We run data halls in which switches and servers are linked at 100 Gb/s, and copper links are too short and too bulky for the longer runs.
We need an active optical cable with a QSFP28 plug fixed to each end, handled by technicians as one item.

1. Carry four lanes of 25.78 Gb/s each way. Lengths run from 1 m to 30 m with the same ends.
2. Fit the standard port (SFF-8661). The inserted section is 18.35 x 8.5 mm at its widest, within 0.1. The stop face is 4.2 mm behind the tip, in a top recess at least 10.6 wide and 1.2 deep. Latch shoulders for the cage's two side flaps are 29.6 behind the stop face, and anything larger than the section starts at least 48.2 behind it.
3. Present a card edge 16.4 x 1.0 mm with 38 contacts at 0.8 pitch. Its edge is 2.5 ahead of the stop face and its underside 2.25 above the plug's lower face.
4. Outside the port, stay within 3.4 mm above and 1.6 mm below the inserted section. Ports are 21 mm apart sideways. The cabinet door closes 100 mm in front of them, with the cable turned at 30 mm radius.
5. Plug and unplug with the host running, by one hand, without tools and with all neighbours occupied. Release with at most 20 N. Withdrawal takes up to 30 N, and the host's contacts resist insertion with up to 60 N.
6. Hold a 90 N pull on the cable when latched.
7. Work at case temperatures of 0 to 70 °C, using at most 2.5 W per end. The host cools only the plug's flat upper face.
8. Meet class A emission limits (CISPR 32) in a fully populated host.
9. Weigh at most 55 g per plug.
10. We buy 100,000 cables a year. This is a mid-priced product: cost matters, but field failures cost us more.

**Design reasoning**

The port fixes most of the outside, so the work is in what fits inside 18.35 x 8.5 mm and in how four loads travel. These are 60 N on the card edge going in, 30 N on the handle coming out, 90 N on the cable when latched, and up to 2.5 W that must leave through the upper face. I measure x from the tip and z from the lower face.

**Turning light inside 4 mm**

Four lanes each way could share two fibres by wavelength, but that needs four laser colours and filters at both ends. Over 30 m, eight multimode fibres in a 3 mm cable are simpler. Surface-emitting lasers and photodiodes lie flat on the board and face up. Fibres standing over them would have to bend within the 4.25 mm between board and roof, which is hopeless for a 30 mm radius. So a clear lens block turns the light at a 45° face and sends it along the module into a bought MT ferrule. Polycarbonate's critical angle is about 40°, so the face reflects without a coating. A spring clip dropped on from above holds the ferrule; I estimate its force at 10 N, to be tested.

**Two shells with no room for front screws**

Beside the card there is (18.35 − 16.4)/2 = 0.98 mm on each side, so no M2 screw fits at the nose. The top shell gets two hooks there instead. They grip tongues of the bottom shell on a wedge that rises 0.2 in 1.3 mm, and two M2 x 8 screws close the rear at x = 55.4. The screws form their threads in cored holes, over nearly 4 mm of length.

Both shells are nickel-plated zinc die castings. Folded sheet would be lighter, but the stop face, hooks, heat pedestals and anchor slots would become extra pieces. At 200,000 of each shell a year, casting them all in pays for the tools. It asks for walls near 1 mm, draft, and side grooves that split between the shells. Mass needs care: a solid inserted section alone would weigh 18.35 x 8.5 x 52.5 mm x 0.0066 g/mm³ = 54 g. Hence the hollow interior and the cores in the head.

The 60 N on the card edge goes into two posts of the top shell, which stand in notches of the board at x = 14. Each takes 30 N over about 1.3 mm², or 23 MPa in shear.

**A latch that doesn't hang on its release**

A swinging bail would have to be gripped close to the ports, where occupied neighbours leave 21 − 18.35 = 2.65 mm beside it, so I choose a tab that is pulled straight back. The cage's flaps catch square shoulders of the shells at x = 33.8, so cable pull never passes through the release. A slider of 0.4 mm stainless strip has an arm in each side groove. Each arm dips 0.9 mm to let the flap in. Pulled back 2 mm, its 35° ramp lifts the flap to within 0.05 mm of the side, and a bevel on the shoulder's edge lets it ride off.

Two springs return it. Each has 12 coils of 0.35 wire at 2.5 outside, which gives about 1.1 N/mm. Together they press with 2 x 1.1 x 1.8 = 4 N at rest and 2 x 1.1 x 3.8 = 8.4 N pulled. Lugs on the slider meet the ends of grooves in the bottom shell, and further pull then draws the module out. At 30 N each lug bears with 15/(0.6 x 0.4) = 62 MPa, which zinc carries: it yields at about 210, and at 70 °C still far above this.

The tab is TPU moulded over two pierced ears of the slider. Its rails pass on either side of the cable boot to a finger pad beyond the boot's end.

**Holding the cable without pulling the fibres**

A copper ring crimps the aramid yarn into the grooves of a turned brass base. The base's hexagon flange sits in a slot of both shells. At 90 N the flange sees 90/(π x 3.75 x 1.15) = 7 MPa in shear, and the base 24 MPa in tension where its barrel starts. The slot's drafted walls touch the flange only at its upper and lower edges, where the zinc will bed in slightly. At the latch the flap can reach about 0.5 mm onto each square shoulder over 3.3 mm of height, so 45 N gives some 27 MPa.

The fibres are potted in the base and span 35 mm to the ferrule. Drawn tight, they would take up every movement of board and anchor. I arch them by 1.7 mm, which gives π² x 1.7²/(4 x 35) = 0.2 mm of slack. Heat takes about 0.06 of it; play in board and flange takes none, because they are pushed apart for the potting. The price is an arch of about 31 mm radius, perhaps 26 when all play closes up, so the fibre must be a bend-insensitive grade.

**Heat up, noise in**

One pad under the board would be simplest, but it leads to the wrong face. Instead, copper planes carry the heat to a land on each side of the lens block. Two silicone pads, squeezed from 0.5 to 0.4 mm, pass it to pedestals under the upper face. At 6 W/m K their 2 x 22.4 mm² come to about 1.5 K/W, so 3 K at 2 W. A thick pad below, squeezed from 2 to 1.5 mm, presses the board up and gives a second path. Its recess meets the label's recess and leaves only 0.65 mm of floor, as thin as the lip at the nose.

At 25.78 GHz a half wave is 5.8 mm, while hooks and screws are 44 mm apart. Bare metal contact can't close such a seam, so a conductive silicone cord runs along each side. Both cords end at a wall that only the fibres pass, through a 2.4 mm port. Such a port is cut off below 175.7/2.4 = 73 GHz. The metal anchor stays outside it.

**Putting it together**

The dies and the lens block go on the board, the block aligned by its own light. Boot, ring and base are threaded on the cable, the fibres are finished in the ferrule, and the yarn is crimped. The ferrule is clipped on. Springs drop into their pockets in the top shell, where narrow chutes keep them from escaping, and the slider with its tab hooks in over them. Gaskets, thin pads, board and anchor follow. Only now, with board and anchor pushed apart, are the fibres arched and potted, so that no tolerance uses up their slack. The thick pad goes on, the bottom shell hooks in at the nose and swings shut, and two screws and a label finish it.

**Against the brief**

1. Data rate and reach: to be tested. The ends don't depend on the length.
2. Port fit: met as drawn. The section is 18.35 x 8.5 at its widest, the shoulders are at 29.6 and the head at 48.3 behind the stop face. The recess is 16 wide and 1.3 deep. The section's height adds up over two castings, a seam and plating, and the head has only 0.1 to spare, so these tolerances must be worked out before the tools are cut.
3. Card edge: outline and position met. The contacts, and their stagger for plugging into a running host, are to be checked on the artwork.
4. Room outside: met. The head rises 3.0 and the tab 3.1 above the section, and the head drops 1.5 below. The tab is 18.8 wide. The boot ends 56 in front of the port, so a turned cable reaches 56 + 30 + 1.5 = 87.5. The tab reaches 73 when pulled.
5. Handling: straight pull without tools, met. Pushing in by one hand, on the 18.5 mm of head that stands out of the port, is to be tried with all neighbours in place. The posts take the 60 N of insertion and the lugs the 30 N of withdrawal at the stresses above; how the board's notches bear on the posts' rounded faces is to be tested. Release force is missed by my estimate, and to be tested. At full pull there are 8.4 N of spring plus perhaps 6 N of flap friction, but at a friction coefficient of 0.2 such flaps press with 30 N, and lifting them up the 35° ramp takes up to 30 x tan(35° + 11°) = 31 N, springs apart. Before release the ramp must be made flatter and the stroke longer, with longer springs of a lower rate, all worked out from the flaps' pressure measured on a cage. The spring pockets grow, and as the arms' tips already end just behind the board's wide part, gaskets, board and thin pads must make room for longer arms. None of these changes is in the model yet, which still has the 35° ramp and the 2 mm stroke. The friction also opposes the return, where the springs still give about 7.6 N as the flaps leave the crests. This is the latch's thinnest margin.
6. 90 N on the cable: the metal parts meet it by the stresses above, at most 27 MPa where zinc yields at about 210 and brass above 120. The yarn crimp is to be tested.
7. Power: met against 2.5 W at an allowance of 2 W, of which driver, receiver and lasers take 0.8 + 0.7 + 0.06 = 1.56 W. The rest is for a controller, which isn't drawn. I estimate the lasers at 12 K over the case, so 82 °C at worst, to be tested. The orders for the bare dies don't name a temperature range yet, and must ask for 0 °C up to that.
8. Emissions: to be tested.
9. Mass: met, at about 48 g against 55.
10. Volume: the processes suit it. Cost: not costed.

design.py (build123d, millimetres) builds the pieces and their assembly, and ends with product, the parts list, where each made piece names the folder of its shop programs. Its other words: bodies: what moves as one, the first standing still; joins: how the copies of a body hold; joints: a tree, each at 0 in the pose drawn; flexible: thin and springy; stops: copies that meet at the end of a range; springs: their two ends; cables: drawn only; order: each copy with the way it comes from, and how far; show: about six seconds of the product at work; set: formed after fitting; yearly: how many are made in a year; spec: the ratings, loads, sizes and flows of such a product; tools: tool points with their payload.

FILE: design.py
"""100G QSFP28 active optical cable: two like modules on one multimode cable.

In a module x runs from the tip to the pull tab, and z from the label face to the heat-sink face.
"""
import math

from build123d import *


# Faces of the QSFP module, SFF-8661
WIDTH, HEIGHT, HEAD_X = 18.35, 8.5, 52.5  # the head stands 48.2 or more from the stop face
STOP_X, RECESS_W, RECESS_D = 4.2, 16, 1.3  # recess for the cage's stop tab
SHOULDER_X = STOP_X + 29.6  # latch shoulders
CARD_X, CARD_W, CARD_T, CARD_Z = STOP_X - 2.5, 16.4, 1, 2.25
CARD_TOP, SIDE, SEAM = CARD_Z + CARD_T, WIDTH / 2, HEIGHT / 2

# Shells
LENGTH, NOSE_X, ROOF_Z, LEAD_IN, EDGE_R = 71, 8.1, 6.3, 0.3, 0.3
LIP_X, LIP_W, LIP_T, LIP_R = 2.3, 13.7, 0.65, 0.8
STEP_X, STEP_H = 59.6, 1.5
HOOK_X, HOOK_Y, HOOK_GAP = 11.6, 8.35, 0.3
SCREW_X, SCREW_Y, SCREW_HEAD, SCREW_SINK, SINK_D = 55.4, 6.8, 3, 0.3, 3.6
CROSS_SPAN, CROSS_W, CROSS_D = 1.8, 0.45, 1  # recess PH0
LABEL_X, LABEL_L, LABEL_W, LABEL_R, LABEL_RIM = 32.5, 28.4, 15, 1.2, 0.2
LABEL_T, LABEL_SINK = 0.08, 0.1
WALL, NOSE_WALL, DRAFT, CORE_DRAFT, CORNER_R, PLAY, GAP = 1, 1.4, 1, 2.5, 0.4, 0.1, 0.05
RIDGE_Z, RIDGE_CHAMFER, DECK_Z = 11.5, 1.5, 10.8  # top of the head
TOE_L, TOE_T, TONGUE_Z = 1.3, 0.9, 1.9  # the hooks' toes grip two tongues of the bottom shell
TOE_RISE, TOE_PLAY = 0.2, 0.03  # toe and tongue are wedges, which draw the seam shut; the nickel fills their play
SCREW_D, SCREW_PITCH, SCREW_L, SCREW_RIM, PILOT_D, PILOT_DEPTH = 2, 0.4, 8, 0.1, 1.9, 4.8  # the screws form their threads
SEAT_XS, SEAT_YS, LEDGE = (25.4, 53.2), (7.8, 6.4), 0.9  # the board's seat narrows past the latch
TRACK_ROOM = 0.4  # between the board's tracks and the nose wall
BOSS_Y, BAY_XS, BAY_YS = 3.9, (57.6, 68.4), (5.8, 7.6)  # room between the screws, and cored bays behind them
POST_X, POST_L, POST_W, NOTCH_D, NOTCH_R = 14, 2, 0.7, 1.2, 0.5  # posts in the board's notches
SLOT_L, SLOT_Y = 1.5, 4.4  # slots whose draft pinches the boot's soft collar, and just clears the crimp flange
COLLAR_X = LENGTH - WALL - SLOT_L / 2
FLANGE_X = COLLAR_X - WALL - SLOT_L

# Shield: a conductive gasket runs in each seam, from the hook to a wall before the anchor, which only the fibres pass
SHIELD_L, PORT_D = 2, 2.4  # the port is a waveguide, cut off below 70 GHz
GASKET_D, GASKET_R, GASKET_X, GASKET_Y, GLAND_W, GLAND_D = 0.6, 0.6, 12.4, 4.9, 0.8, 0.45
SHIELD_X = FLANGE_X - SLOT_L / 2 - SHIELD_L
GLAND_XS = [GASKET_X, *[x - PLAY + GLAND_W / 2 for x in SEAT_XS], SHIELD_X + SHIELD_L / 2]
GLAND_YS = [*[y - PLAY + GLAND_W / 2 for y in SEAT_YS], GASKET_Y]
GASKET_PATH = [*[(x, y) for k, y in enumerate(GLAND_YS) for x in GLAND_XS[k:k + 2]], (GLAND_XS[-1], PORT_D / 2 + GASKET_D)]

# Latch
STRIP, STROKE, SLIDE_PLAY = 0.4, 2, 0.2
GROOVE_Z, GUIDE_END = 1.4, 56  # lips above and below the arms, where the dies part, and the upper one's end
DIP, DIP_X, DIP_ANGLE = 0.9, 38.2, 25  # each arm dips to let a flap of the cage behind the shoulder
CREST_L, TIP_H, RAMP_ANGLE = 1, 2, 35  # its ramp lies in a notch of the shoulder and lifts the flap flush
TUCK_L = STROKE + 1  # its tip runs in a pocket between the shells, so that it can't splay
LEAD_OUT = 0.4  # the shoulder's edge is bevelled, so that a lifted flap rides off it
BRIDGE_X, BRIDGE_END, CATCH_X, CATCH_W = 61, 68.4, 60.4, 1.3
LUG_X, LUG_L, LUG_H = 63, 3, 1  # stop lugs
EAR_X, EAR_END, EAR_IN, EAR_Z, EAR_H, EAR_HOLE, EAR_HOLE_XS = 69.4, 77.4, 0.6, 6.3, 4, 1.8, (72.9, 75.8)
SPRING_D, SPRING_WIRE, SPRING_L, SPRING_FREE, SPRING_COILS = 2.5, 0.35, 8.6, 10.4, 12  # both give 4 N at rest, 8 N pulled
SPRING_Y, POCKET_Z, POCKET_W = 5.8, 7.9, 2.9
CHUTE_X, CHUTE_W = 57.2, 1.8  # a pocket narrows to a chute for the catch, and its shoulders hold the spring till then
ARM_Y, BRIDGE_Z, SPRING_Z = SIDE - GAP - STRIP / 2, DECK_Z + SLIDE_PLAY, POCKET_Z + SLIDE_PLAY + SPRING_D / 2
GROOVE_Y, DIP_Y = ARM_Y - STRIP / 2 - PLAY, ARM_Y - DIP
RAMP_X, RAMP_RUN = SHOULDER_X - SLIDE_PLAY, 1 / math.tan(math.radians(RAMP_ANGLE))
CREST_X, DIP_END = RAMP_X - DIP * RAMP_RUN, DIP_X + DIP / math.tan(math.radians(DIP_ANGLE))
TUCK_X = CREST_X - CREST_L - DIP * RAMP_RUN
TIP_X = TUCK_X - TUCK_L
ARM_PATH = [(TIP_X, DIP_Y), (TUCK_X, DIP_Y), (CREST_X - CREST_L, ARM_Y), (CREST_X, ARM_Y), (RAMP_X, DIP_Y), (DIP_X, DIP_Y),
            (DIP_END, ARM_Y), (EAR_X, ARM_Y), (EAR_X + EAR_IN * RAMP_RUN, ARM_Y - EAR_IN), (EAR_END, ARM_Y - EAR_IN)]
CATCH_PATH = [(CATCH_X - STRIP / 2, POCKET_Z + SLIDE_PLAY), (CATCH_X - STRIP / 2, BRIDGE_Z + STRIP / 2),
              (BRIDGE_X, BRIDGE_Z + STRIP / 2)]

# Pull tab
TAB_X, TAB_END, TAB_W, TAB_R, TAB_DRAFT = LENGTH + 0.3, 123.5, 18.8, 4, 0.5
BLOCK_END, BLOCK_Z, BLOCK_R, RAIL_W, RAIL_H = 79, 3.2, 0.8, 1.8, 2.6
RAIL_TOP = [(BLOCK_END, 10.6), (87, 10.8), (104, 9.5), (118, 11.6)]  # the rails' wave
GRIP_X, GRIP_T, WINDOW_R, RIM_W, RIM_R = 109.5, 1.6, 1.5, 1.4, 0.5
RIB_X, RIB_PITCH, RIB_COUNT, RIB_L, RIB_W, RIB_H = 111.5, 1.4, 7, 11, 0.7, 0.3

# Cable, boot and anchor
CABLE_D, BOOT_D, TAPER_X, BOOT_END = 3, 5.6, 87, 108.5
BOOT_TIP_D = 4
BOOT_SLOTS, SLOT_PITCH, SLOT_CLOSER, SLOT_W, BOOT_WEB = 11, 2.5, 0.11, 0.7, 1.4  # the slots close up toward the tip
COLLAR_W, COLLAR_H, COLLAR_R, COLLAR_T = 8, 6, 1, 1.3
FLANGE_AF, FLANGE_T = 6, 1.15  # a hexagon, so that a twisted cable can't turn the fibres
NECK_D, BARREL_D, BARREL_L, BARREL_CHAMFER = 3.75, 3.04, 5.5, 0.2
SPIGOT_D, SPIGOT_L, SPIGOT_CHAMFER = 2, 3.5, 0.1  # the barrel runs on inside the jacket
BORE_D, MOUTH_D, MOUTH_L, DRILL_POINT = 1.3, 2.2, 2.4, 118  # the fibres are potted in the bore, and free in its mouth
YARN_GROOVES, YARN_GROOVE_W, PINCH_BORE = (1.4, 3.3), 0.9, 2.6
RING_L, PINCH_L, PINCH_D, PINCH_SLOPE = 9, 2.5, 3.45, 0.2  # the ring is pinched into the grooves, and on the jacket
BASE_X, RING_X = FLANGE_X - FLANGE_T / 2, COLLAR_X - COLLAR_T / 2
NECK_END, JACKET_X, RING_SEAT_END = RING_X - BASE_X, RING_X + BARREL_L, RING_X + RING_L + 2 * PLAY
BASE_L = NECK_END + BARREL_L + SPIGOT_L
FIBRE_BOW = 1.7  # the fibres arch at R31 between ferrule and potting, and so have 0.2 of slack

# Optical engine; its sizes count from the lasers' place on the board's top face
OPTIC_X, AXIS_H = 21, 1.8
LENS_FRONT, LENS_BACK, LENS_W, LENS_H, LENS_RIM, DIE_ROOM = -4, 2.4, 9, 3.1, 1, 0.55
MIRROR_W, MIRROR_UNDER, MIRROR_FLOOR = 4, 0.25, 1
WINDOW_W, WINDOW_H, WINDOW_D = 3.4, 1, 0.5
GATE_ROOM_L, GATE_ROOM_D = 3, 0.8  # the shell leaves room for the vestige of the lens block's gate
# Lenslets and pegs come from diamond-turned inserts, true to a few microns; the block is aligned by its light
DIE_LENS_R, FIBRE_LENS_R, LENSLET_H = 0.23, 0.27, 0.03  # dies and fibre ends lie at the lenslets' foci
DIE_Y, DIE_L, DIE_W, DIE_T = 1.5, 1.8, 2.6, 0.25
ARRAY_Y, ARRAY_L, ARRAY_W, ARRAY_T = 1, 0.3, 1, 0.15
DIE_GAP, WIRE_D, WIRE_PITCH, WIRE_IN = 0.2, 0.025, 0.1, 0.07  # each array is wired straight to its chip
DIE_X = -ARRAY_L / 2 - DIE_GAP - DIE_L / 2
# MT ferrule, IEC 61754-5: of its twelve places, 1 to 4 send and 9 to 12 receive
MT_W, MT_H, MT_L, PEG_D, PEG_PITCH, FIBRE_D = 6.4, 2.5, 8, 0.7, 4.6, 0.25
MT_FLANGE, MT_BOOT, MT_MOUTH, PEG_L, PEG_PLAY = (2, 7, 3), (2, 4, 1.4), (3.2, 0.4), 1.5, 0.002
FIBRE_YS = [(place - 6.5) * FIBRE_D for place in (1, 2, 3, 4, 9, 10, 11, 12)]
# The clip spans lens block and ferrule from above, and its two knees press them together; heights from the fibres' axis
CLIP_T, CLIP_R, CLIP_W, CLIP_H, CLIP_LEAN, CLIP_TIP = 0.2, 0.8, 8.4, 2.2, 25, -1.3
CLIP_BITE = 0.7  # drawn free; sprung open by so much, it presses with 10 N
BARB_W, BARB_OUT, EYE_W, EYE_ZS, FORK_W = 2, 0.35, 2.4, (-0.4, 0.3), 4.3
KNEES = [(LENS_FRONT, EYE_ZS[0]), (LENS_BACK + MT_L - CLIP_BITE, 0)]
CLIP_LEGS = [[(x + side * abs(z - knee) * math.tan(math.radians(CLIP_LEAN)), z) for z in (CLIP_TIP, knee, CLIP_H)]
             for (x, knee), side in zip(KNEES, (-1, 1))]
CLIP_PATH = CLIP_LEGS[0] + CLIP_LEGS[1][::-1]

# Heat goes through the board's planes to a pad on each side of the lens block, and up two pedestals to the heat-sink face;
# chips and lasers stand 12 K over that face
PAD_X, PAD_R = 20, 1
TOP_PAD_Y, TOP_PAD_L, TOP_PAD_W, TOP_PAD_T, TOP_PAD_GAP = 6.25, 8, 2.8, 0.5, 0.4
PAD_SIZE, PAD_T, PAD_GAP, PAD_ROOM = 9, 2, 1.5, 10.5  # a thick pad under the board presses it up, and is a second way


def stepped(xs, ys):
    """Corners of an outline, symmetric about x, whose half width is ys[k] from xs[k] to xs[k + 1]."""
    half = [(x, y) for k, y in enumerate(ys) for x in xs[k:k + 2]]
    return [(x, -y) for x, y in half] + half[::-1]


def prism(corners, z0, z1, angle=0, r=0, floor=False):
    """An outline at z0, drawn out to z1 with draft; r rounds its corners and, in a pocket, its floor."""
    pull = Axis((0, 0, z0), (0, 0, z1 - z0))
    with BuildPart() as body:
        with BuildSketch(Plane.XY.offset(z0)):
            Polygon(*corners, align=None)
        extrude(amount=abs(z1 - z0), dir=pull.direction)
        if angle:
            draft(body.faces().sort_by(pull)[1:-1], Plane(pull.position, z_dir=pull.direction), angle)
        if r:
            _, upright, far = body.edges().group_by(pull)
            fillet(upright + far if floor else upright, r)
    return body.part


def pair(x0, x1, y0, y1, *sizes, **more):
    """A rectangular prism on each side."""
    one = prism([(x0, y0), (x1, y0), (x1, y1), (x0, y1)], *sizes, **more)
    return [one, one.mirror(Plane.XZ)]


def side_view(corners):
    """An outline in x and z, drawn across the module."""
    with BuildPart() as body:
        with BuildSketch(Plane.XZ):
            Polygon(*corners, align=None)
        extrude(amount=WIDTH, both=True)
    return body.part


def on_both_sides(corners, y):
    """An outline in x and z, drawn outward from y on each side."""
    one = Pos(0, y + WIDTH) * side_view(corners)
    return [one, one.mirror(Plane.XZ)]


def strip(path, thickness, r):
    """The section of a strip that is bent along path with the inner radius r."""
    with BuildSketch() as section:
        with BuildLine():
            FilletPolyline(*path, radius=r + thickness / 2)
        trace(line_width=thickness)
    return section.sketch


def seat(inset):
    """The steps of the board's seat, moved inward."""
    return [x - inset for x in SEAT_XS], [y - inset for y in SEAT_YS]


def waist(xs, ys):
    """A shell's outline between the lips: latch pockets, guide grooves and room for the slider's ears."""
    corners = stepped([*xs, SHOULDER_X, DIP_END + STROKE + EDGE_R, EAR_X - STRIP, LENGTH],
                      [*ys, GROOVE_Y - DIP, GROOVE_Y, GROOVE_Y - EAR_IN])
    for side in (-1, 1):
        k = corners.index((SHOULDER_X, side * SIDE))
        corners[k:k + 1] = [(SHOULDER_X, side * (SIDE - LEAD_OUT)), (SHOULDER_X - LEAD_OUT * RAMP_RUN, side * SIDE)][::side]
    return corners


def hollows(z0, z1):
    """What both shells leave free, from z0 to the floor at z1: room, anchor slots, notches for the arms' ends and cable passage."""
    xs, ys = seat(LEDGE)
    room = stepped([NOSE_X + NOSE_WALL, *xs, SHIELD_X], [*ys, BOSS_Y])
    slots = [stepped([x - SLOT_L / 2, x + SLOT_L / 2], [SLOT_Y]) for x in (FLANGE_X, COLLAR_X)]
    heights = SEAM - TIP_H / 2 - SLIDE_PLAY, SEAM + TIP_H / 2 + SLIDE_PLAY
    notches = [*pair(TUCK_X - SLIDE_PLAY, DIP_X, GROOVE_Y - DIP, WIDTH, *heights),
               *pair(TIP_X - STRIP, TUCK_X, GROOVE_Y - DIP, DIP_Y + STRIP / 2 + PLAY, *heights)]
    with BuildPart() as passage:
        for d, start, end in ((PORT_D, BRIDGE_X, FLANGE_X), (NECK_D + 2 * PLAY, FLANGE_X, COLLAR_X), (BOOT_D, COLLAR_X, LENGTH + 1)):
            with BuildSketch(Plane.YZ.offset(start)), Locations((0, SEAM)):
                Circle(d / 2)
            extrude(amount=end - start)
    return [prism(room, z0, z1, CORE_DRAFT, CORNER_R, floor=True),
            *[prism(slot, SEAM, z1, CORE_DRAFT, CORNER_R, floor=True) for slot in slots], *notches, passage.part]


def make_top_shell():
    parting, neck_x, throat_z = HEIGHT - GROOVE_Z, HOOK_X - TOE_L, TONGUE_Z + HOOK_GAP
    hook = [(NOSE_X - PLAY, ROOF_Z), (NOSE_X + PLAY, 0), (HOOK_X, 0), (HOOK_X, TOE_T), (neck_x, TOE_T + TOE_RISE), (neck_x, throat_z),
            (HOOK_X, throat_z), (HOOK_X + PLAY, SEAM)]
    head = [(LENGTH + 1, DECK_Z), (STEP_X, DECK_Z), (STEP_X, RIDGE_Z), (HEAD_X + RIDGE_CHAMFER, RIDGE_Z),
            (HEAD_X, RIDGE_Z - RIDGE_CHAMFER), (HEAD_X, HEIGHT)]
    roof = stepped([-1, GUIDE_END, EAR_X - STRIP, LENGTH], [SIDE, GROOVE_Y, GROOVE_Y - EAR_IN])
    with BuildPart() as shell:
        add(prism(roof, parting, RIDGE_Z + 1, DRAFT))
        add(prism(waist([-1], [SIDE]), parting, -1, DRAFT))
        add(side_view([(0, ROOF_Z), *hook, (LENGTH + 1, SEAM), *head, (LEAD_IN, HEIGHT), (0, HEIGHT - LEAD_IN)]), mode=Mode.INTERSECT)
        fillet([e for e in shell.edges().filter_by(Axis.X) if e.center().Z > HEIGHT - PLAY and e.length > 2 * STOP_X], EDGE_R)
        fillet([e for e in shell.edges().filter_by(Axis.Y) if abs(e.center().X - neck_x) < GAP], CORNER_R)  # the hooks' throats
        # Passage for the card between the hooks
        add(prism(stepped([STOP_X, HOOK_X + 1], [HOOK_Y]), CARD_TOP + TRACK_ROOM, -1, -DRAFT), mode=Mode.SUBTRACT)
        # A skirt overlaps the seam and bears on the board; two posts take the plugging force
        xs, ys = seat(PLAY)
        add(prism(stepped([HOOK_X - PLAY, *xs], ys), SEAM, CARD_TOP, DRAFT, EDGE_R))
        post_y = ys[0] - GAP
        add(pair(POST_X - POST_L / 2, POST_X + POST_L / 2, post_y - POST_W, post_y, CARD_TOP, CARD_Z + PLAY, DRAFT, EDGE_R))
        add(hollows(CARD_TOP, HEIGHT - WALL), mode=Mode.SUBTRACT)
        # Pedestals for the thermal pads
        pad_x, pad_y, pad_z = PAD_X - TOP_PAD_L / 2, TOP_PAD_Y - TOP_PAD_W / 2, CARD_TOP + TOP_PAD_GAP
        add(pair(pad_x, xs[0] - EDGE_R, pad_y, ys[0] - EDGE_R, pad_z, HEIGHT - WALL, -CORE_DRAFT, CORNER_R))
        add(pair(pad_x - CORNER_R, xs[0] + CORNER_R, pad_y, SIDE, pad_z, CARD_Z), mode=Mode.SUBTRACT)
        gate_room = stepped([-GATE_ROOM_L / 2, GATE_ROOM_L / 2], [GATE_ROOM_D])
        with Locations((OPTIC_X + DIE_X, LENS_W / 2)):
            add(prism(gate_room, pad_z, HEIGHT - WALL, CORE_DRAFT, CORNER_R), mode=Mode.SUBTRACT)
        with BuildSketch(Plane.XY.offset(SEAM)):  # glands for the gaskets
            add(strip(GASKET_PATH, GLAND_W, GASKET_R - GLAND_W / 2))
            mirror(about=Plane.XZ)
        extrude(amount=GLAND_D, dir=(0, 0, 1), mode=Mode.SUBTRACT)
        # Recess that ends in the stop face
        add(prism(stepped([-1, STOP_X], [RECESS_W / 2]), HEIGHT - RECESS_D, HEIGHT + 1, -DRAFT, CORNER_R), mode=Mode.SUBTRACT)
        # Spring pockets under the bridge; the head is cored between them and under its ridge
        spring_end = CATCH_X + SPRING_L + GAP
        pocket = stepped([CHUTE_X, CATCH_X - 2 * PLAY, spring_end], [CHUTE_W / 2, POCKET_W / 2])
        with Locations((0, -SPRING_Y), (0, SPRING_Y)):
            add(prism(pocket, RIDGE_Z, POCKET_Z, DRAFT, SLIDE_PLAY, floor=True), mode=Mode.SUBTRACT)
        for outline, z0, z1 in ((stepped([BRIDGE_X + STROKE, spring_end], [BOSS_Y - WALL]), DECK_Z, HEIGHT),
                                (stepped([HEAD_X + RIDGE_CHAMFER, STEP_X - WALL], [BOSS_Y - CORNER_R]), SEAM, RIDGE_Z - WALL)):
            add(prism(outline, z0, z1, CORE_DRAFT, CORNER_R, floor=True), mode=Mode.SUBTRACT)
        with BuildSketch(Plane.XY.offset(SEAM)), Locations((SCREW_X, -SCREW_Y), (SCREW_X, SCREW_Y)):
            Circle(PILOT_D / 2)
        extrude(amount=PILOT_DEPTH, taper=DRAFT / 2, mode=Mode.SUBTRACT)
    return shell.part

def make_bottom_shell():
    wall_x, wedge_z = HOOK_X + HOOK_GAP, TOE_T + TOE_PLAY
    xs, ys = [LIP_X, NOSE_X, HOOK_X - TOE_L + CORNER_R], [LIP_W / 2, HOOK_Y - PLAY, SIDE]
    profile = [(LIP_X, LEAD_IN), (LIP_X + LEAD_IN, 0), (STEP_X, 0), (STEP_X + STEP_H, -STEP_H), (LENGTH + 1, -STEP_H), (LENGTH + 1, SEAM),
               (wall_x, SEAM), (wall_x, TONGUE_Z), (NOSE_X + CORNER_R, TONGUE_Z), (NOSE_X + PLAY, LIP_T), (LIP_X, LIP_T)]
    toe_room = [(NOSE_X, -1), (wall_x, -1), (wall_x, wedge_z), (HOOK_X, wedge_z), (HOOK_X - TOE_L, wedge_z + TOE_RISE), (NOSE_X, wedge_z + TOE_RISE)]
    with BuildPart() as shell:
        add(prism(stepped([*xs, LENGTH], ys), GROOVE_Z, -STEP_H - 1, DRAFT))
        add(prism(waist(xs, ys), GROOVE_Z, SEAM + 1, DRAFT))
        add(side_view(profile), mode=Mode.INTERSECT)
        fillet([e for e in shell.edges().filter_by(Axis.Y) if e.center().X > HEAD_X and e.center().Z < PLAY], CORNER_R)
        fillet([e for e in shell.edges() if abs(e.center().Y) > SIDE - PLAY and e.center().Z < PLAY and e.length > STEP_H], EDGE_R)
        fillet([e for e in shell.edges() if abs(e.center().X - NOSE_X) < GAP and abs(abs(e.center().Y) - LIP_W / 2) < GAP], LIP_R)
        add(on_both_sides(toe_room, HOOK_Y - PLAY), mode=Mode.SUBTRACT)
        # The seat takes the thickest board; the thermal pad presses any board up against the skirt
        add(prism(stepped([NOSE_X, *SEAT_XS], SEAT_YS), CARD_Z - PLAY, SEAM + 1, -DRAFT, EDGE_R), mode=Mode.SUBTRACT)
        add(hollows(SEAM, WALL), mode=Mode.SUBTRACT)
        add(pair(*BAY_XS, *BAY_YS, SEAM, WALL, CORE_DRAFT, CORNER_R, floor=True), mode=Mode.SUBTRACT)
        add(prism(stepped([PAD_X - PAD_ROOM / 2, PAD_X + PAD_ROOM / 2], [PAD_ROOM / 2]), WALL + CORNER_R, CARD_Z - PAD_GAP, r=PAD_R), mode=Mode.SUBTRACT)
        add(stop_grooves(), mode=Mode.SUBTRACT)
        with BuildSketch(), Locations((LABEL_X, 0)):
            RectangleRounded(LABEL_L + 2 * LABEL_RIM, LABEL_W + 2 * LABEL_RIM, LABEL_R + LABEL_RIM)
        extrude(amount=LABEL_SINK, mode=Mode.SUBTRACT)
        cone_z = SCREW_SINK + SCREW_RIM - (SINK_D - SCREW_HEAD) / 2
        with Locations(*[Location((SCREW_X, y, cone_z), (180, 0, 0)) for y in (-SCREW_Y, SCREW_Y)]):
            CounterSinkHole(SCREW_D / 2 + PLAY, SINK_D / 2, SEAM, 90)
    return shell.part


def stop_grooves():
    """Their ends meet the slider's lugs and set its travel; a ramp leads each lug in as the shell closes."""
    end, floor = LUG_X + LUG_L + STROKE, GROOVE_Z - LUG_H
    return on_both_sides([(LUG_X - LEAD_IN, GROOVE_Z), (LUG_X, GROOVE_Z - LEAD_IN), (LUG_X, floor), (end, floor), (end, GROOVE_Z)], GROOVE_Y)


def make_gasket():
    with BuildPart() as gasket:
        with BuildLine() as path:
            FilletPolyline(*GASKET_PATH, radius=GASKET_R)
        with BuildSketch(Plane.YZ.offset(GASKET_X)), Locations((GLAND_YS[0], 0)):
            Circle(GASKET_D / 2)
        sweep(path=path.wire())
    return gasket.part


def arm_outline(top):
    """A side of the slider in x and z, from the bridge's bend at top: ear, stop lug, arm and ramp."""
    low, high, wide_x = GROOVE_Z + SLIDE_PLAY, HEIGHT - GROOVE_Z - PLAY, SHOULDER_X + STRIP
    ear_low, ear_high, lug_z = EAR_Z - EAR_H / 2, EAR_Z + EAR_H / 2, GROOVE_Z - LUG_H + SLIDE_PLAY
    tip_low, tip_high = SEAM - TIP_H / 2, SEAM + TIP_H / 2
    return [(BRIDGE_END, top), (BRIDGE_END, ear_high), (EAR_END, ear_high), (EAR_END, ear_low), (BRIDGE_END, ear_low),
            (BRIDGE_END, low), (LUG_X + LUG_L, low), (LUG_X + LUG_L, lug_z), (LUG_X, lug_z), (LUG_X, low),
            (wide_x, low), (wide_x, tip_low), (TIP_X, tip_low), (TIP_X, tip_high), (wide_x, tip_high), (wide_x, high),
            (BRIDGE_X, high), (BRIDGE_X, top)]


def make_slider():
    bend_z, mid_z = BRIDGE_Z - STRIP, BRIDGE_Z + STRIP / 2
    with BuildPart() as slider:
        with BuildSketch():
            add(strip(ARM_PATH, STRIP, STRIP))
        extrude(amount=bend_z)
        with BuildSketch(Plane.XZ) as side:
            Polygon(*arm_outline(bend_z), align=None)
            fillet([v for v in side.vertices() if v.Y < bend_z - PLAY], STRIP / 2)
            with Locations(*[(x, EAR_Z) for x in EAR_HOLE_XS]):
                Circle(EAR_HOLE / 2, mode=Mode.SUBTRACT)
        extrude(amount=WIDTH, both=True, mode=Mode.INTERSECT)
        mirror(about=Plane.XZ)
        with BuildSketch(Plane.YZ.offset(BRIDGE_X)):
            add(strip([(-ARM_Y, bend_z - STRIP), (-ARM_Y, mid_z), (ARM_Y, mid_z), (ARM_Y, bend_z - STRIP)], STRIP, STRIP))
        extrude(amount=BRIDGE_END - BRIDGE_X)
        with BuildSketch(Plane.XZ.offset(SPRING_Y), Plane.XZ.offset(-SPRING_Y)):  # catches that the springs bear on
            add(strip(CATCH_PATH, STRIP, STRIP))
        extrude(amount=CATCH_W / 2, both=True)
    return slider.part


def rail_band(upper, lower):
    """What lies between two copies of the rails' wave, so far under their top."""
    ends = ((STEP_X, RAIL_TOP[0][1]), (TAB_END + WIDTH, RAIL_TOP[-1][1]))
    with BuildPart() as band:
        with BuildSketch(Plane.XZ):
            with BuildLine():
                for drop in (upper, lower):
                    wave = Spline(*[(x, z - drop) for x, z in RAIL_TOP], tangents=((1, 0), (1, 0)))
                    for k, (x, z) in enumerate(ends):
                        Line((x, z - drop), wave @ k)
                for x, z in ends:
                    Line((x, z - upper), (x, z - lower))
            make_face()
        extrude(amount=2 * WIDTH, both=True)
    return band.part


def make_pull_tab():
    top, block_top = RAIL_TOP[-1][1] + PLAY, RAIL_TOP[0][1] - RAIL_H / 2
    with BuildPart() as plan:
        add(prism(stepped([TAB_X - 2 * TAB_R, TAB_END], [TAB_W / 2]), top, 0, TAB_DRAFT, TAB_R))
        add(prism(stepped([STEP_X, GRIP_X], [TAB_W / 2 - RAIL_W]), top, 0, -TAB_DRAFT, WINDOW_R), mode=Mode.SUBTRACT)
        split(bisect_by=Plane.YZ.offset(TAB_X))
    with BuildPart() as blocks:  # they hold the slider's ears
        add(side_view([(TAB_X + PLAY, BLOCK_Z), (BLOCK_END - CORNER_R, BLOCK_Z), (BLOCK_END, block_top), (TAB_X, block_top)]))
        fillet(blocks.edges().filter_by(Axis.Y).group_by(Axis.Z)[0].sort_by(Axis.X)[-1], BLOCK_R)
    with BuildPart() as tab:
        add(plan.part & rail_band(0, RAIL_H))
        rim = [e for face in tab.faces() if abs(face.normal_at().Z) > 0.9 for e in face.edges()]
        fillet([e for e in rim if abs(e.center().Y) > TAB_W / 2 - RIM_R or e.center().X > TAB_END - TAB_R], RIM_R)
        add(plan.part & blocks.part)
        # The finger pad is sunk inside its rim, and ribbed
        dish = prism(stepped([GRIP_X - 2 * TAB_R, TAB_END - RIM_W], [TAB_W / 2 - RIM_W]), top, 0, -TAB_DRAFT, TAB_R - RIM_W)
        add(dish & rail_band(GRIP_T, top), mode=Mode.SUBTRACT)
        with BuildPart():
            with BuildSketch(), Locations(*[(RIB_X + k * RIB_PITCH, 0) for k in range(RIB_COUNT)]):
                SlotOverall(RIB_L, RIB_W, rotation=90)
            extrude(amount=top)
            add(rail_band(GRIP_T / 2, GRIP_T + RIB_H), mode=Mode.INTERSECT)
        add(make_slider(), mode=Mode.SUBTRACT)
    return tab.part


def make_boot():
    with BuildPart() as boot:
        with BuildSketch():
            Polygon((RING_X, 0), (BOOT_END, 0), (BOOT_END, BOOT_TIP_D / 2), (TAPER_X, BOOT_D / 2), (RING_X, BOOT_D / 2), align=None)
        revolve(axis=Axis.X)
        with BuildSketch(Plane.YZ.offset(RING_X)):
            RectangleRounded(COLLAR_W, COLLAR_H, COLLAR_R)
        extrude(amount=COLLAR_T)
        for d, end in ((NECK_D, RING_SEAT_END), (CABLE_D, BOOT_END)):
            with BuildSketch(Plane.YZ):
                Circle(d / 2)
            extrude(amount=end, mode=Mode.SUBTRACT)
        # Pairs of slots, by turns upright and flat, let it bend both ways
        for k in range(BOOT_SLOTS):
            x = TAPER_X + k * (SLOT_PITCH - SLOT_CLOSER * (k - 1) / 2)
            with Locations(Location((x, 0, 0), (90 * k, 0, 0))), GridLocations(0, BOOT_D + BOOT_WEB, 1, 2):
                Box(SLOT_W, BOOT_D, BOOT_D, mode=Mode.SUBTRACT)
    return boot.part


def make_crimp_base():
    point_z = MOUTH_L + MOUTH_D / 2 / math.tan(math.radians(DRILL_POINT / 2))
    with BuildPart() as base:
        with BuildSketch():
            RegularPolygon(FLANGE_AF / 2, 6, major_radius=False)
        extrude(amount=FLANGE_T)
        for d, length, edge in ((NECK_D, NECK_END, 0), (BARREL_D, BASE_L - SPIGOT_L, BARREL_CHAMFER), (SPIGOT_D, BASE_L, SPIGOT_CHAMFER)):
            Cylinder(d / 2, length, align=(Align.CENTER, Align.CENTER, Align.MIN))
            if edge:
                chamfer(base.edges().group_by(Axis.Z)[-1], edge)
        with BuildSketch(Plane.XZ):
            with Locations(*[(PINCH_BORE / 2, NECK_END + z) for z in YARN_GROOVES]):
                Rectangle(BARREL_D, YARN_GROOVE_W, align=Align.MIN)
            Polygon((0, 0), (MOUTH_D / 2, 0), (MOUTH_D / 2, MOUTH_L), (0, point_z), align=None)
        revolve(axis=Axis.Z, mode=Mode.SUBTRACT)
        Hole(BORE_D / 2)
        for end, edge in ((0, BARREL_CHAMFER), (-1, SPIGOT_CHAMFER)):
            chamfer(base.faces().sort_by(Axis.Z)[end].inner_wires()[0].edges(), edge)
    return base.part


def make_board():
    (step_x, end_x), (wide, narrow) = seat(2 * PLAY)
    half = [(CARD_X, CARD_W / 2 - EDGE_R), (CARD_X + EDGE_R, CARD_W / 2), (NOSE_X + NOSE_WALL, CARD_W / 2), (HOOK_X - 1, wide),
            (step_x - wide + narrow, wide), (step_x, narrow), (end_x - 1, narrow), (end_x, narrow - 1)]
    with BuildPart() as board:
        with BuildSketch() as outline:
            Polygon(*[(x, -y) for x, y in half], *half[::-1], align=None)
            fillet([v for v in outline.vertices() if v.X > NOSE_X], 2 * NOTCH_R)
            with Locations((POST_X, wide), (POST_X, -wide)):
                RectangleRounded(POST_L + 2 * GAP, 2 * NOTCH_D, NOTCH_R, mode=Mode.SUBTRACT)
        extrude(amount=CARD_T)
    return board.part


def make_lens_block():
    foot, notch_x = AXIS_H - MIRROR_UNDER, -MIRROR_UNDER - MIRROR_FLOOR
    root, tip = LENS_FRONT + PLAY, LENS_FRONT - BARB_OUT
    face = Plane.YZ.offset(LENS_BACK).shift_origin((LENS_BACK, 0, AXIS_H))
    with BuildPart() as lens:
        for z in (0, LENS_H):
            add(prism(stepped([LENS_FRONT, LENS_BACK + 1], [LENS_W / 2]), AXIS_H, z, DRAFT, CORNER_R))
        split(bisect_by=face, keep=Keep.BOTTOM)
        with BuildSketch(Plane.XZ), Locations((0, AXIS_H)):  # barb for the clip
            Polygon((root, EYE_ZS[0] + GAP), (root, EYE_ZS[1]), (tip, 0), (tip, EYE_ZS[0] + GAP), align=None)
        extrude(amount=BARB_W / 2, both=True)
        die_room = stepped([LENS_FRONT + LENS_RIM, LENS_BACK - LENS_RIM], [LENS_W / 2 - LENS_RIM])
        add(prism(die_room, 0, DIE_ROOM, CORE_DRAFT, EDGE_R, floor=True), mode=Mode.SUBTRACT)
        with BuildSketch(Plane.XZ) as notch:  # its 45 degree wall turns the light by total reflection
            Polygon((notch_x, foot), (-MIRROR_UNDER, foot), (LENS_H - AXIS_H, LENS_H), (notch_x - PLAY, LENS_H), align=None)
            fillet(notch.vertices().group_by(Axis.Y)[0], EDGE_R)
        extrude(amount=MIRROR_W / 2, both=True, mode=Mode.SUBTRACT)
        with BuildSketch(face):
            RectangleRounded(WINDOW_W, WINDOW_H, EDGE_R)
        extrude(amount=-WINDOW_D, mode=Mode.SUBTRACT)
        with BuildSketch(face), GridLocations(PEG_PITCH, 0, 2, 1):
            Circle((PEG_D - PEG_PLAY) / 2)
        extrude(amount=PEG_L)
        chamfer(lens.edges().group_by(Axis.X)[-1], PLAY)
        with Locations(*[(0, y, DIE_ROOM - LENSLET_H + DIE_LENS_R) for y in FIBRE_YS]):
            Sphere(DIE_LENS_R, rotation=(90, 0, 180))
        with Locations(*[(LENS_BACK - WINDOW_D + LENSLET_H - FIBRE_LENS_R, y, AXIS_H) for y in FIBRE_YS]):
            Sphere(FIBRE_LENS_R, rotation=(0, 0, 180))
    return lens.part


def make_clip():
    with BuildPart() as clip:
        with BuildSketch(Plane.XZ):
            add(strip(CLIP_PATH, CLIP_T, CLIP_R))
        extrude(amount=CLIP_W / 2, both=True)
        # An eye for the barb, and a fork that drops over the ferrule's boot
        for (x, _), width, (low, top) in zip(KNEES, (EYE_W, FORK_W), (EYE_ZS, (-CLIP_H, CLIP_H - CLIP_R - CLIP_T / 2))):
            with BuildSketch(Plane.YZ.offset(x)), Locations((0, (top + low) / 2)):
                RectangleRounded(width, top - low, CLIP_T / 2)
            extrude(amount=CLIP_H, both=True, mode=Mode.SUBTRACT)
    return clip.part


def make_ferrule():
    with BuildPart() as ferrule:
        for x, size in ((0, (MT_L, MT_W, MT_H)), (MT_L - MT_FLANGE[0], MT_FLANGE), (MT_L, MT_BOOT)):
            with Locations((x, 0, 0)):
                Box(*size, align=(Align.MIN, Align.CENTER, Align.CENTER))
        with BuildSketch(Plane.YZ), GridLocations(PEG_PITCH, 0, 2, 1):
            Circle(PEG_D / 2)
        extrude(amount=MT_L, mode=Mode.SUBTRACT)
        with BuildSketch(Plane.YZ.offset(MT_L)):
            Rectangle(*MT_MOUTH)
        extrude(amount=MT_BOOT[0], mode=Mode.SUBTRACT)
    return ferrule.part


def make_screw():
    cone_end = SCREW_RIM + (SCREW_HEAD - SCREW_D) / 2
    with BuildPart() as screw:
        with BuildSketch(Plane.XZ):
            Polygon((0, 0), (0, -SCREW_L), (SCREW_D / 2, -SCREW_L), (SCREW_D / 2, -cone_end), (SCREW_HEAD / 2, -SCREW_RIM),
                    (SCREW_HEAD / 2, 0), align=None)
        revolve(axis=Axis.Z)
        chamfer(screw.edges().group_by(Axis.Z)[0], SCREW_PITCH / 2)
        with BuildSketch(Plane.XZ, Plane.YZ):
            Polygon((-CROSS_SPAN / 2, 0), (-CROSS_W, -CROSS_D), (CROSS_W, -CROSS_D), (CROSS_SPAN / 2, 0), align=None)
        extrude(amount=CROSS_W / 2, both=True, mode=Mode.SUBTRACT)
    return screw.part


def tube(outer, inner, length):
    with BuildPart() as body:
        with BuildSketch():
            Circle(outer / 2)
            Circle(inner / 2, mode=Mode.SUBTRACT)
        extrude(amount=length)
    return body.part


def plate(length, width, thickness, r=0):
    with BuildPart() as body:
        with BuildSketch():
            RectangleRounded(length, width, r) if r else Rectangle(length, width)
        extrude(amount=thickness)
    return body.part


def make_spring():
    return tube(SPRING_D, SPRING_D - 2 * SPRING_WIRE, SPRING_L)


def make_crimp_ring():
    wide, narrow = (NECK_D, CABLE_D), (PINCH_D, PINCH_BORE)
    pinch = ((0, wide), (PINCH_SLOPE, narrow), (YARN_GROOVE_W - PINCH_SLOPE, narrow), (YARN_GROOVE_W, wide))
    rows = [(0, wide), *[(start + z, sizes) for start in YARN_GROOVES for z, sizes in pinch],
            (BARREL_L, wide), (RING_L - PINCH_L, narrow), (RING_L, narrow)]
    outside, inside = ([(sizes[k] / 2, z) for z, sizes in rows] for k in (0, 1))
    with BuildPart() as ring:
        with BuildSketch(Plane.XZ):
            Polygon(*outside, *inside[::-1], align=None)
        revolve(axis=Axis.Z)
    return ring.part


def make_label():
    return plate(LABEL_L, LABEL_W, LABEL_T, LABEL_R)


def make_thermal_pad():
    return plate(PAD_SIZE, PAD_SIZE, PAD_T, PAD_R)


def make_top_pad():
    return plate(TOP_PAD_L, TOP_PAD_W, TOP_PAD_T, PAD_R / 2)


def make_chip():
    return plate(DIE_L, DIE_W, DIE_T)


def make_array():
    return plate(ARRAY_L, ARRAY_W, ARRAY_T)


TILT = math.degrees(math.atan2(RIDGE_Z - HEIGHT, HEAD_X + RIDGE_CHAMFER - LEAD_IN))
ENDS = [Pos(x, y) * Rot(0, 0, heading) * Rot(0, -TILT, 0) * Rot(180, 0, 0) * Pos(-LEAD_IN, 0, -HEIGHT)
        for x, y, heading in ((-37, 0.5, 125.5), (15.5, -2, 52.5))]
LOOP = [(-113.5, 127, 7), (-113.5, 161, 3), (-103, 196, 1.5), (-77, 224, 1.5), (-44, 237, 1.5), (-9, 238, 1.5), (25, 226.5, 1.5),
        (53.5, 198, 1.5), (61.5, 162, 1.5), (47, 124, 1.5), (22.5, 104, 1.5), (-5, 97, 1.5), (-33, 102.5, 1.5), (-59, 122.5, 1.5),
        (-74.5, 160, 1.5), (-69.5, 196, 2), (-43, 225.5, 4), (-9, 235, 4.6), (25, 232, 4.6), (58.5, 218.5, 3), (85.5, 192, 2),
        (97.5, 158, 3), (97.5, 124, 7)]
ENGINE, ALONG = Pos(OPTIC_X, 0, CARD_TOP), Rot(0, 90, 0)

if __name__ == "__main__":
    top_shell, bottom_shell, screw, label = make_top_shell(), make_bottom_shell(), make_screw(), make_label()
    slider, pull_tab, spring, gasket = make_slider(), make_pull_tab(), make_spring(), make_gasket()
    board, chip, array, thermal_pad, top_pad = make_board(), make_chip(), make_array(), make_thermal_pad(), make_top_pad()
    lens_block, ferrule, clip = make_lens_block(), make_ferrule(), make_clip()
    crimp_base, crimp_ring, boot = make_crimp_base(), make_crimp_ring(), make_boot()
    assembly = Compound(children=[
        *[end * top_shell for end in ENDS],  # Top shell
        *[end * bottom_shell for end in ENDS],  # Bottom shell
        *[end * Pos(SCREW_X, y, SCREW_SINK) * Rot(180, 0, 0) * screw for end in ENDS for y in (-SCREW_Y, SCREW_Y)],  # Screw
        *[end * Pos(LABEL_X, 0, LABEL_SINK - LABEL_T) * label for end in ENDS],  # Label
        *[end * Pos(0, 0, SEAM + GLAND_D - GASKET_D / 2) * Rot(flip, 0, 0) * gasket for end in ENDS for flip in (0, 180)],  # EMI gasket
        *[end * slider for end in ENDS],  # Release slider
        *[end * pull_tab for end in ENDS],  # Pull tab
        *[end * Pos(CATCH_X, y, SPRING_Z) * ALONG * spring for end in ENDS for y in (-SPRING_Y, SPRING_Y)],  # Return spring
        *[end * Pos(0, 0, CARD_Z) * board for end in ENDS],  # Circuit board
        *[end * Pos(PAD_X, 0, CARD_Z - PAD_T) * thermal_pad for end in ENDS],  # Thermal pad
        *[end * Pos(PAD_X, y, CARD_TOP + TOP_PAD_GAP - TOP_PAD_T) * top_pad for end in ENDS for y in (-TOP_PAD_Y, TOP_PAD_Y)],  # Top thermal pad
        *[end * ENGINE * Pos(DIE_X, -DIE_Y) * chip for end in ENDS],  # Laser driver
        *[end * ENGINE * Pos(DIE_X, DIE_Y) * chip for end in ENDS],  # Receiver chip
        *[end * ENGINE * Pos(0, -ARRAY_Y) * array for end in ENDS],  # Laser array
        *[end * ENGINE * Pos(0, ARRAY_Y) * array for end in ENDS],
        *[end * ENGINE * lens_block for end in ENDS],  # Lens block
        *[end * ENGINE * Pos(LENS_BACK, 0, AXIS_H) * ferrule for end in ENDS],  # MT ferrule
        *[end * ENGINE * Pos(0, 0, AXIS_H) * clip for end in ENDS],  # Ferrule clip
        *[end * Pos(BASE_X, 0, SEAM) * ALONG * Rot(0, 0, 90) * crimp_base for end in ENDS],  # Crimp base
        *[end * Pos(RING_X, 0, SEAM) * ALONG * crimp_ring for end in ENDS],  # Crimp ring
        *[end * Pos(0, 0, SEAM) * boot for end in ENDS],  # Boot
    ])


def at(n, *point):
    """A point of module n."""
    return list((ENDS[n - 1] * Pos(*point)).position)


def way(n, *vector):
    """A direction of module n."""
    return list(Vector(at(n, *vector)) - Vector(at(n, 0, 0, 0)))


def copies(name, n):
    """The copies of a piece in module n."""
    count = 2 if name in ("Screw", "Return spring", "EMI gasket", "Top thermal pad") else 1
    return [f"{name} {n}"] if name[0] == "@" else [f"{name}-{count * n - k}" for k in range(count)]


def steps(n):
    """How module n goes together."""
    def put(name, *moves, **more):
        return {"put": copies(name, n), **({"path": [way(n, *move) for move in moves]} if moves else {}), **more}

    over, under, behind = (0, 0, WIDTH), (0, 0, -WIDTH), (2 * WIDTH, 0, 0)
    # The slider swings about the ends of its guides, and its catches come down the chutes, before the springs;
    # the bottom shell swings shut about the hooks
    hook_slider = {"at": at(n, GUIDE_END, 0, HEIGHT - GROOVE_Z), "axis": way(n, 0, -1, 0), "angle": 45}
    hook_shell = {"at": at(n, HOOK_X, 0, TOE_T), "axis": way(n, 0, 1, 0), "angle": 5}
    # The tab is moulded in its place. The fibres tie the ferrule to the anchor, so engine and anchor go into the shell together;
    # only there, with board and flange pushed apart, are the fibres arched to a gauge and potted, so that no tolerance takes their slack
    return [
        {"group": f"anchor {n}", "steps": [put("Crimp base"), put("Crimp ring", behind), put("Boot", behind)]},
        {"group": f"engine {n}", "steps": [
            put("Circuit board"), *[put(name, over) for name in (*DIES, "Lens block")],
            put("MT ferrule", (PEG_L + CORNER_R, 0, 0), over), put("Ferrule clip", over)]},
        {"group": f"latch {n}", "steps": [put("Release slider"), put("Pull tab", behind)]},
        {"group": f"module {n}", "steps": [
            put("Top shell"), put("Return spring", over), put("@latch", behind, turn=hook_slider),
            put("EMI gasket", under), put("Top thermal pad", under),
            {**put("@engine", under), "put": copies("@engine", n) + copies("@anchor", n)}, put("Thermal pad", under),
            put("Bottom shell", (TOE_L + CORNER_R, 0, 0), under, turn=hook_shell), put("Screw", under), put("Label", under)]},
        put("@module", under)]


def jacket():
    """The cable's course from crimp to crimp."""
    course = [at(1, BOOT_END, 0, SEAM), *LOOP, at(2, BOOT_END, 0, SEAM)]
    return [*[["frame", at(1, x, 0, SEAM), way(1, 1, 0, 0)] for x in (JACKET_X, BOOT_END)],
            *[["frame", p, list((Vector(b) - Vector(a)).normalized())] for a, p, b in zip(course, LOOP, course[2:])],
            *[["frame", at(2, x, 0, SEAM), way(2, -1, 0, 0)] for x in (BOOT_END, JACKET_X)]]


def fibre(n, k):
    """Fibre k runs from its place in the ferrule, in a slack arch, to the potting in the crimp base, and on into the jacket."""
    start = Vector(OPTIC_X + LENS_BACK + MT_L + MT_BOOT[0], FIBRE_YS[k], CARD_TOP + AXIS_H)
    end = Vector(BASE_X + MOUTH_L, (k // 2 - 1.5) * FIBRE_D, SEAM + (k % 2 - 0.5) * FIBRE_D)
    span, along = end - start, Vector(1, 0, 0)
    course = [(start - along * MT_BOOT[0], along), (start, along),
              (start + span / 2 + (0, 0, FIBRE_BOW), Vector(span.X / 1.5, span.Y, span.Z).normalized()),
              (end, along), (end + along * (BASE_L - MOUTH_L), along)]
    return [["frame", at(n, *point), way(n, *heading)] for point, heading in course]


def bond_wire(n, y):
    """From a chip's rear edge to the anode or cathode of a laser or photodiode."""
    return [["frame", at(n, OPTIC_X + x, y, CARD_TOP + z), way(n, 0, 0, up)]
            for x, z, up in ((DIE_X + DIE_L / 2 - WIRE_IN, DIE_T, 1), (WIRE_IN - ARRAY_L / 2, ARRAY_T, -1))]


DIES = ("Laser driver", "Receiver chip", "Laser array", "Photodiode array")
# The dies lie in silver epoxy, and each thermal pad has one adhesive face
# The chips' wires to the board, the yarn under the crimp ring and the epoxy that pots the fibres aren't drawn
JOINS = [*[(name, "Circuit board", "glue") for name in (*DIES, "Lens block", "Thermal pad")], ("Top thermal pad", "Top shell", "glue"),
         ("Label", "Bottom shell", "glue"), ("Pull tab", "Release slider", "overmould"), ("Ferrule clip", "Lens block", "snap"),
         ("Crimp ring", "Crimp base", "crimp")]

product = {
    "name": "100G QSFP28 active optical cable",
    "yearly": 100000,
    "pieces": {
        "Top shell": {"folder": "top_shell", "material": "zinc", "finish": "nickel"},
        "Bottom shell": {"folder": "bottom_shell", "material": "zinc", "finish": "nickel"},
        "Release slider": {"folder": "slider", "material": "stainless steel 304", "finish": "stainless steel"},  # quarter-hard
        "Pull tab": {"folder": "pull_tab", "material": "TPU", "finish": "#1c1d2a plastic"},  # a hard grade, 64 Shore D
        "Return spring": {"folder": "spring", "material": "stainless steel 304", "finish": "stainless steel"},
        "Label": {"folder": "label", "material": "PET", "finish": "white plastic"},
        "Circuit board": {"folder": "board", "material": "FR4", "finish": "green"},  # low-loss laminate
        "Thermal pad": {"folder": "thermal_pad", "material": "silicone", "finish": "light blue rubber"},  # 6 W/m K
        "Top thermal pad": {"folder": "top_pad", "material": "silicone", "finish": "light blue rubber"},  # 6 W/m K
        "EMI gasket": {"folder": "gasket", "material": "silicone", "finish": "grey rubber"},  # filled with nickel-graphite
        "Lens block": {"folder": "lens_block", "material": "PC", "finish": "clear"},
        "Ferrule clip": {"folder": "clip", "material": "stainless spring steel 301", "finish": "stainless steel", "flexible": True},
        "Crimp base": {"folder": "crimp_base", "material": "brass C360", "finish": "brass"},
        "Crimp ring": {"folder": "crimp_ring", "material": "copper", "finish": "copper", "set": True},
        "Boot": {"folder": "boot", "material": "TPE", "finish": "#1c1d2a rubber"},
        "Screw": {"bought": "thread-forming countersunk screw M2x8, head JCIS 10-70 class 1, cross recess PH0", "material": "stainless steel 304",
                  "finish": "stainless steel", "grams": 0.2,
                  "threads": [{"male": True, "d": SCREW_D, "pitch": -SCREW_PITCH, "from": [0, 0, -CROSS_D], "to": [0, 0, -SCREW_L]}]},
        "Laser driver": {"bought": "laser driver chip with retimers, bare die, 4 x 25 Gb/s, 3.3 V 0.8 W",
                         "material": "silicon", "finish": "dark grey", "grams": 0.003},
        "Receiver chip": {"bought": "transimpedance amplifier chip with retimers and filtered photodiode bias, bare die, 4 x 25 Gb/s, 3.3 V 0.7 W",
                          "material": "silicon", "finish": "dark grey", "grams": 0.003},
        "Laser array": {"bought": "VCSEL array 1 x 4, bare die with both contacts on top, 850 nm, 25 Gb/s, 0.06 W",
                        "material": "gallium arsenide", "finish": "gold", "grams": 0.0002},
        "Photodiode array": {"bought": "PIN photodiode array 1 x 4, bare die with both contacts on top, 850 nm, 25 Gb/s",
                             "material": "gallium arsenide", "finish": "gold", "grams": 0.0002},
        "MT ferrule": {"bought": "MT ferrule, 12 fibres, multimode, with boot",
                       "material": "PPS-GF40", "finish": "black plastic", "grams": 0.25},
    },
    "bodies": {"frame": [], **{f"latch {n}": [f"Release slider-{n}", f"Pull tab-{n}"] for n in (1, 2)}},
    "joins": [[copy, f"{b}-{n}", how] for n in (1, 2) for a, b, how in JOINS for copy in copies(a, n)],
    "joints": [{"name": f"release {n}", "type": "slide", "on": "frame", "moves": f"latch {n}", "at": at(n, LUG_X, 0, SEAM),
                "axis": way(n, 1, 0, 0), "range": [0, STROKE]} for n in (1, 2)],
    "stops": [{"joint": f"release {n}", "at": end, "between": [f"Release slider-{n}", f"Bottom shell-{n}"]}
              for n in (1, 2) for end in (0, STROKE)],
    "springs": [{"copy": f"Return spring-{2 * n - 1 + k}", "from": [f"latch {n}", at(n, CATCH_X, y, SPRING_Z)],
                 "to": ["frame", at(n, CATCH_X + SPRING_L, y, SPRING_Z)]} for n in (1, 2) for k, y in enumerate((-SPRING_Y, SPRING_Y))],
    "cables": [{"d": CABLE_D, "finish": "#3fd2cd plastic", "through": jacket()},
               *[{"d": FIBRE_D, "finish": "clear", "through": fibre(n, k)} for n in (1, 2) for k in range(len(FIBRE_YS))],
               *[{"d": WIRE_D, "finish": "gold", "through": bond_wire(n, y + side * WIRE_PITCH / 2)}
                 for n in (1, 2) for y in FIBRE_YS for side in (-1, 1)]],
    "order": steps(1) + steps(2),
    "show": [{"move": {f"release {n}": to for n in ends}, "seconds": seconds}
             for ends in ((1,), (2,), (1, 2)) for to, seconds in ((STROKE, 1.4), (0, 0.6))],
    "spec": {
        "mates": [["Top shell-1", "QSFP module"], ["Top shell-2", "QSFP module"], ["MT ferrule-1", "MT ferrule"]],
        "swap": {"pull": way(1, 1, 0, 0), "grip": "Pull tab-1", "release": "release 1", "tools": False},
        "volts": 3.3, "watts": 4, "grams": 95,  # both ends
        "loads": [*[{"joint": f"release {n}", "newtons": 30} for n in (1, 2)],  # extraction
                  {"on": "Circuit board-1", "newtons": 60, "way": way(1, 1, 0, 0), "at": at(1, CARD_X, 0, CARD_Z + CARD_T / 2)},  # insertion
                  {"on": "Crimp base-1", "newtons": 90, "way": way(1, 1, 0, 0)}],  # a pull on the cable
    },
}
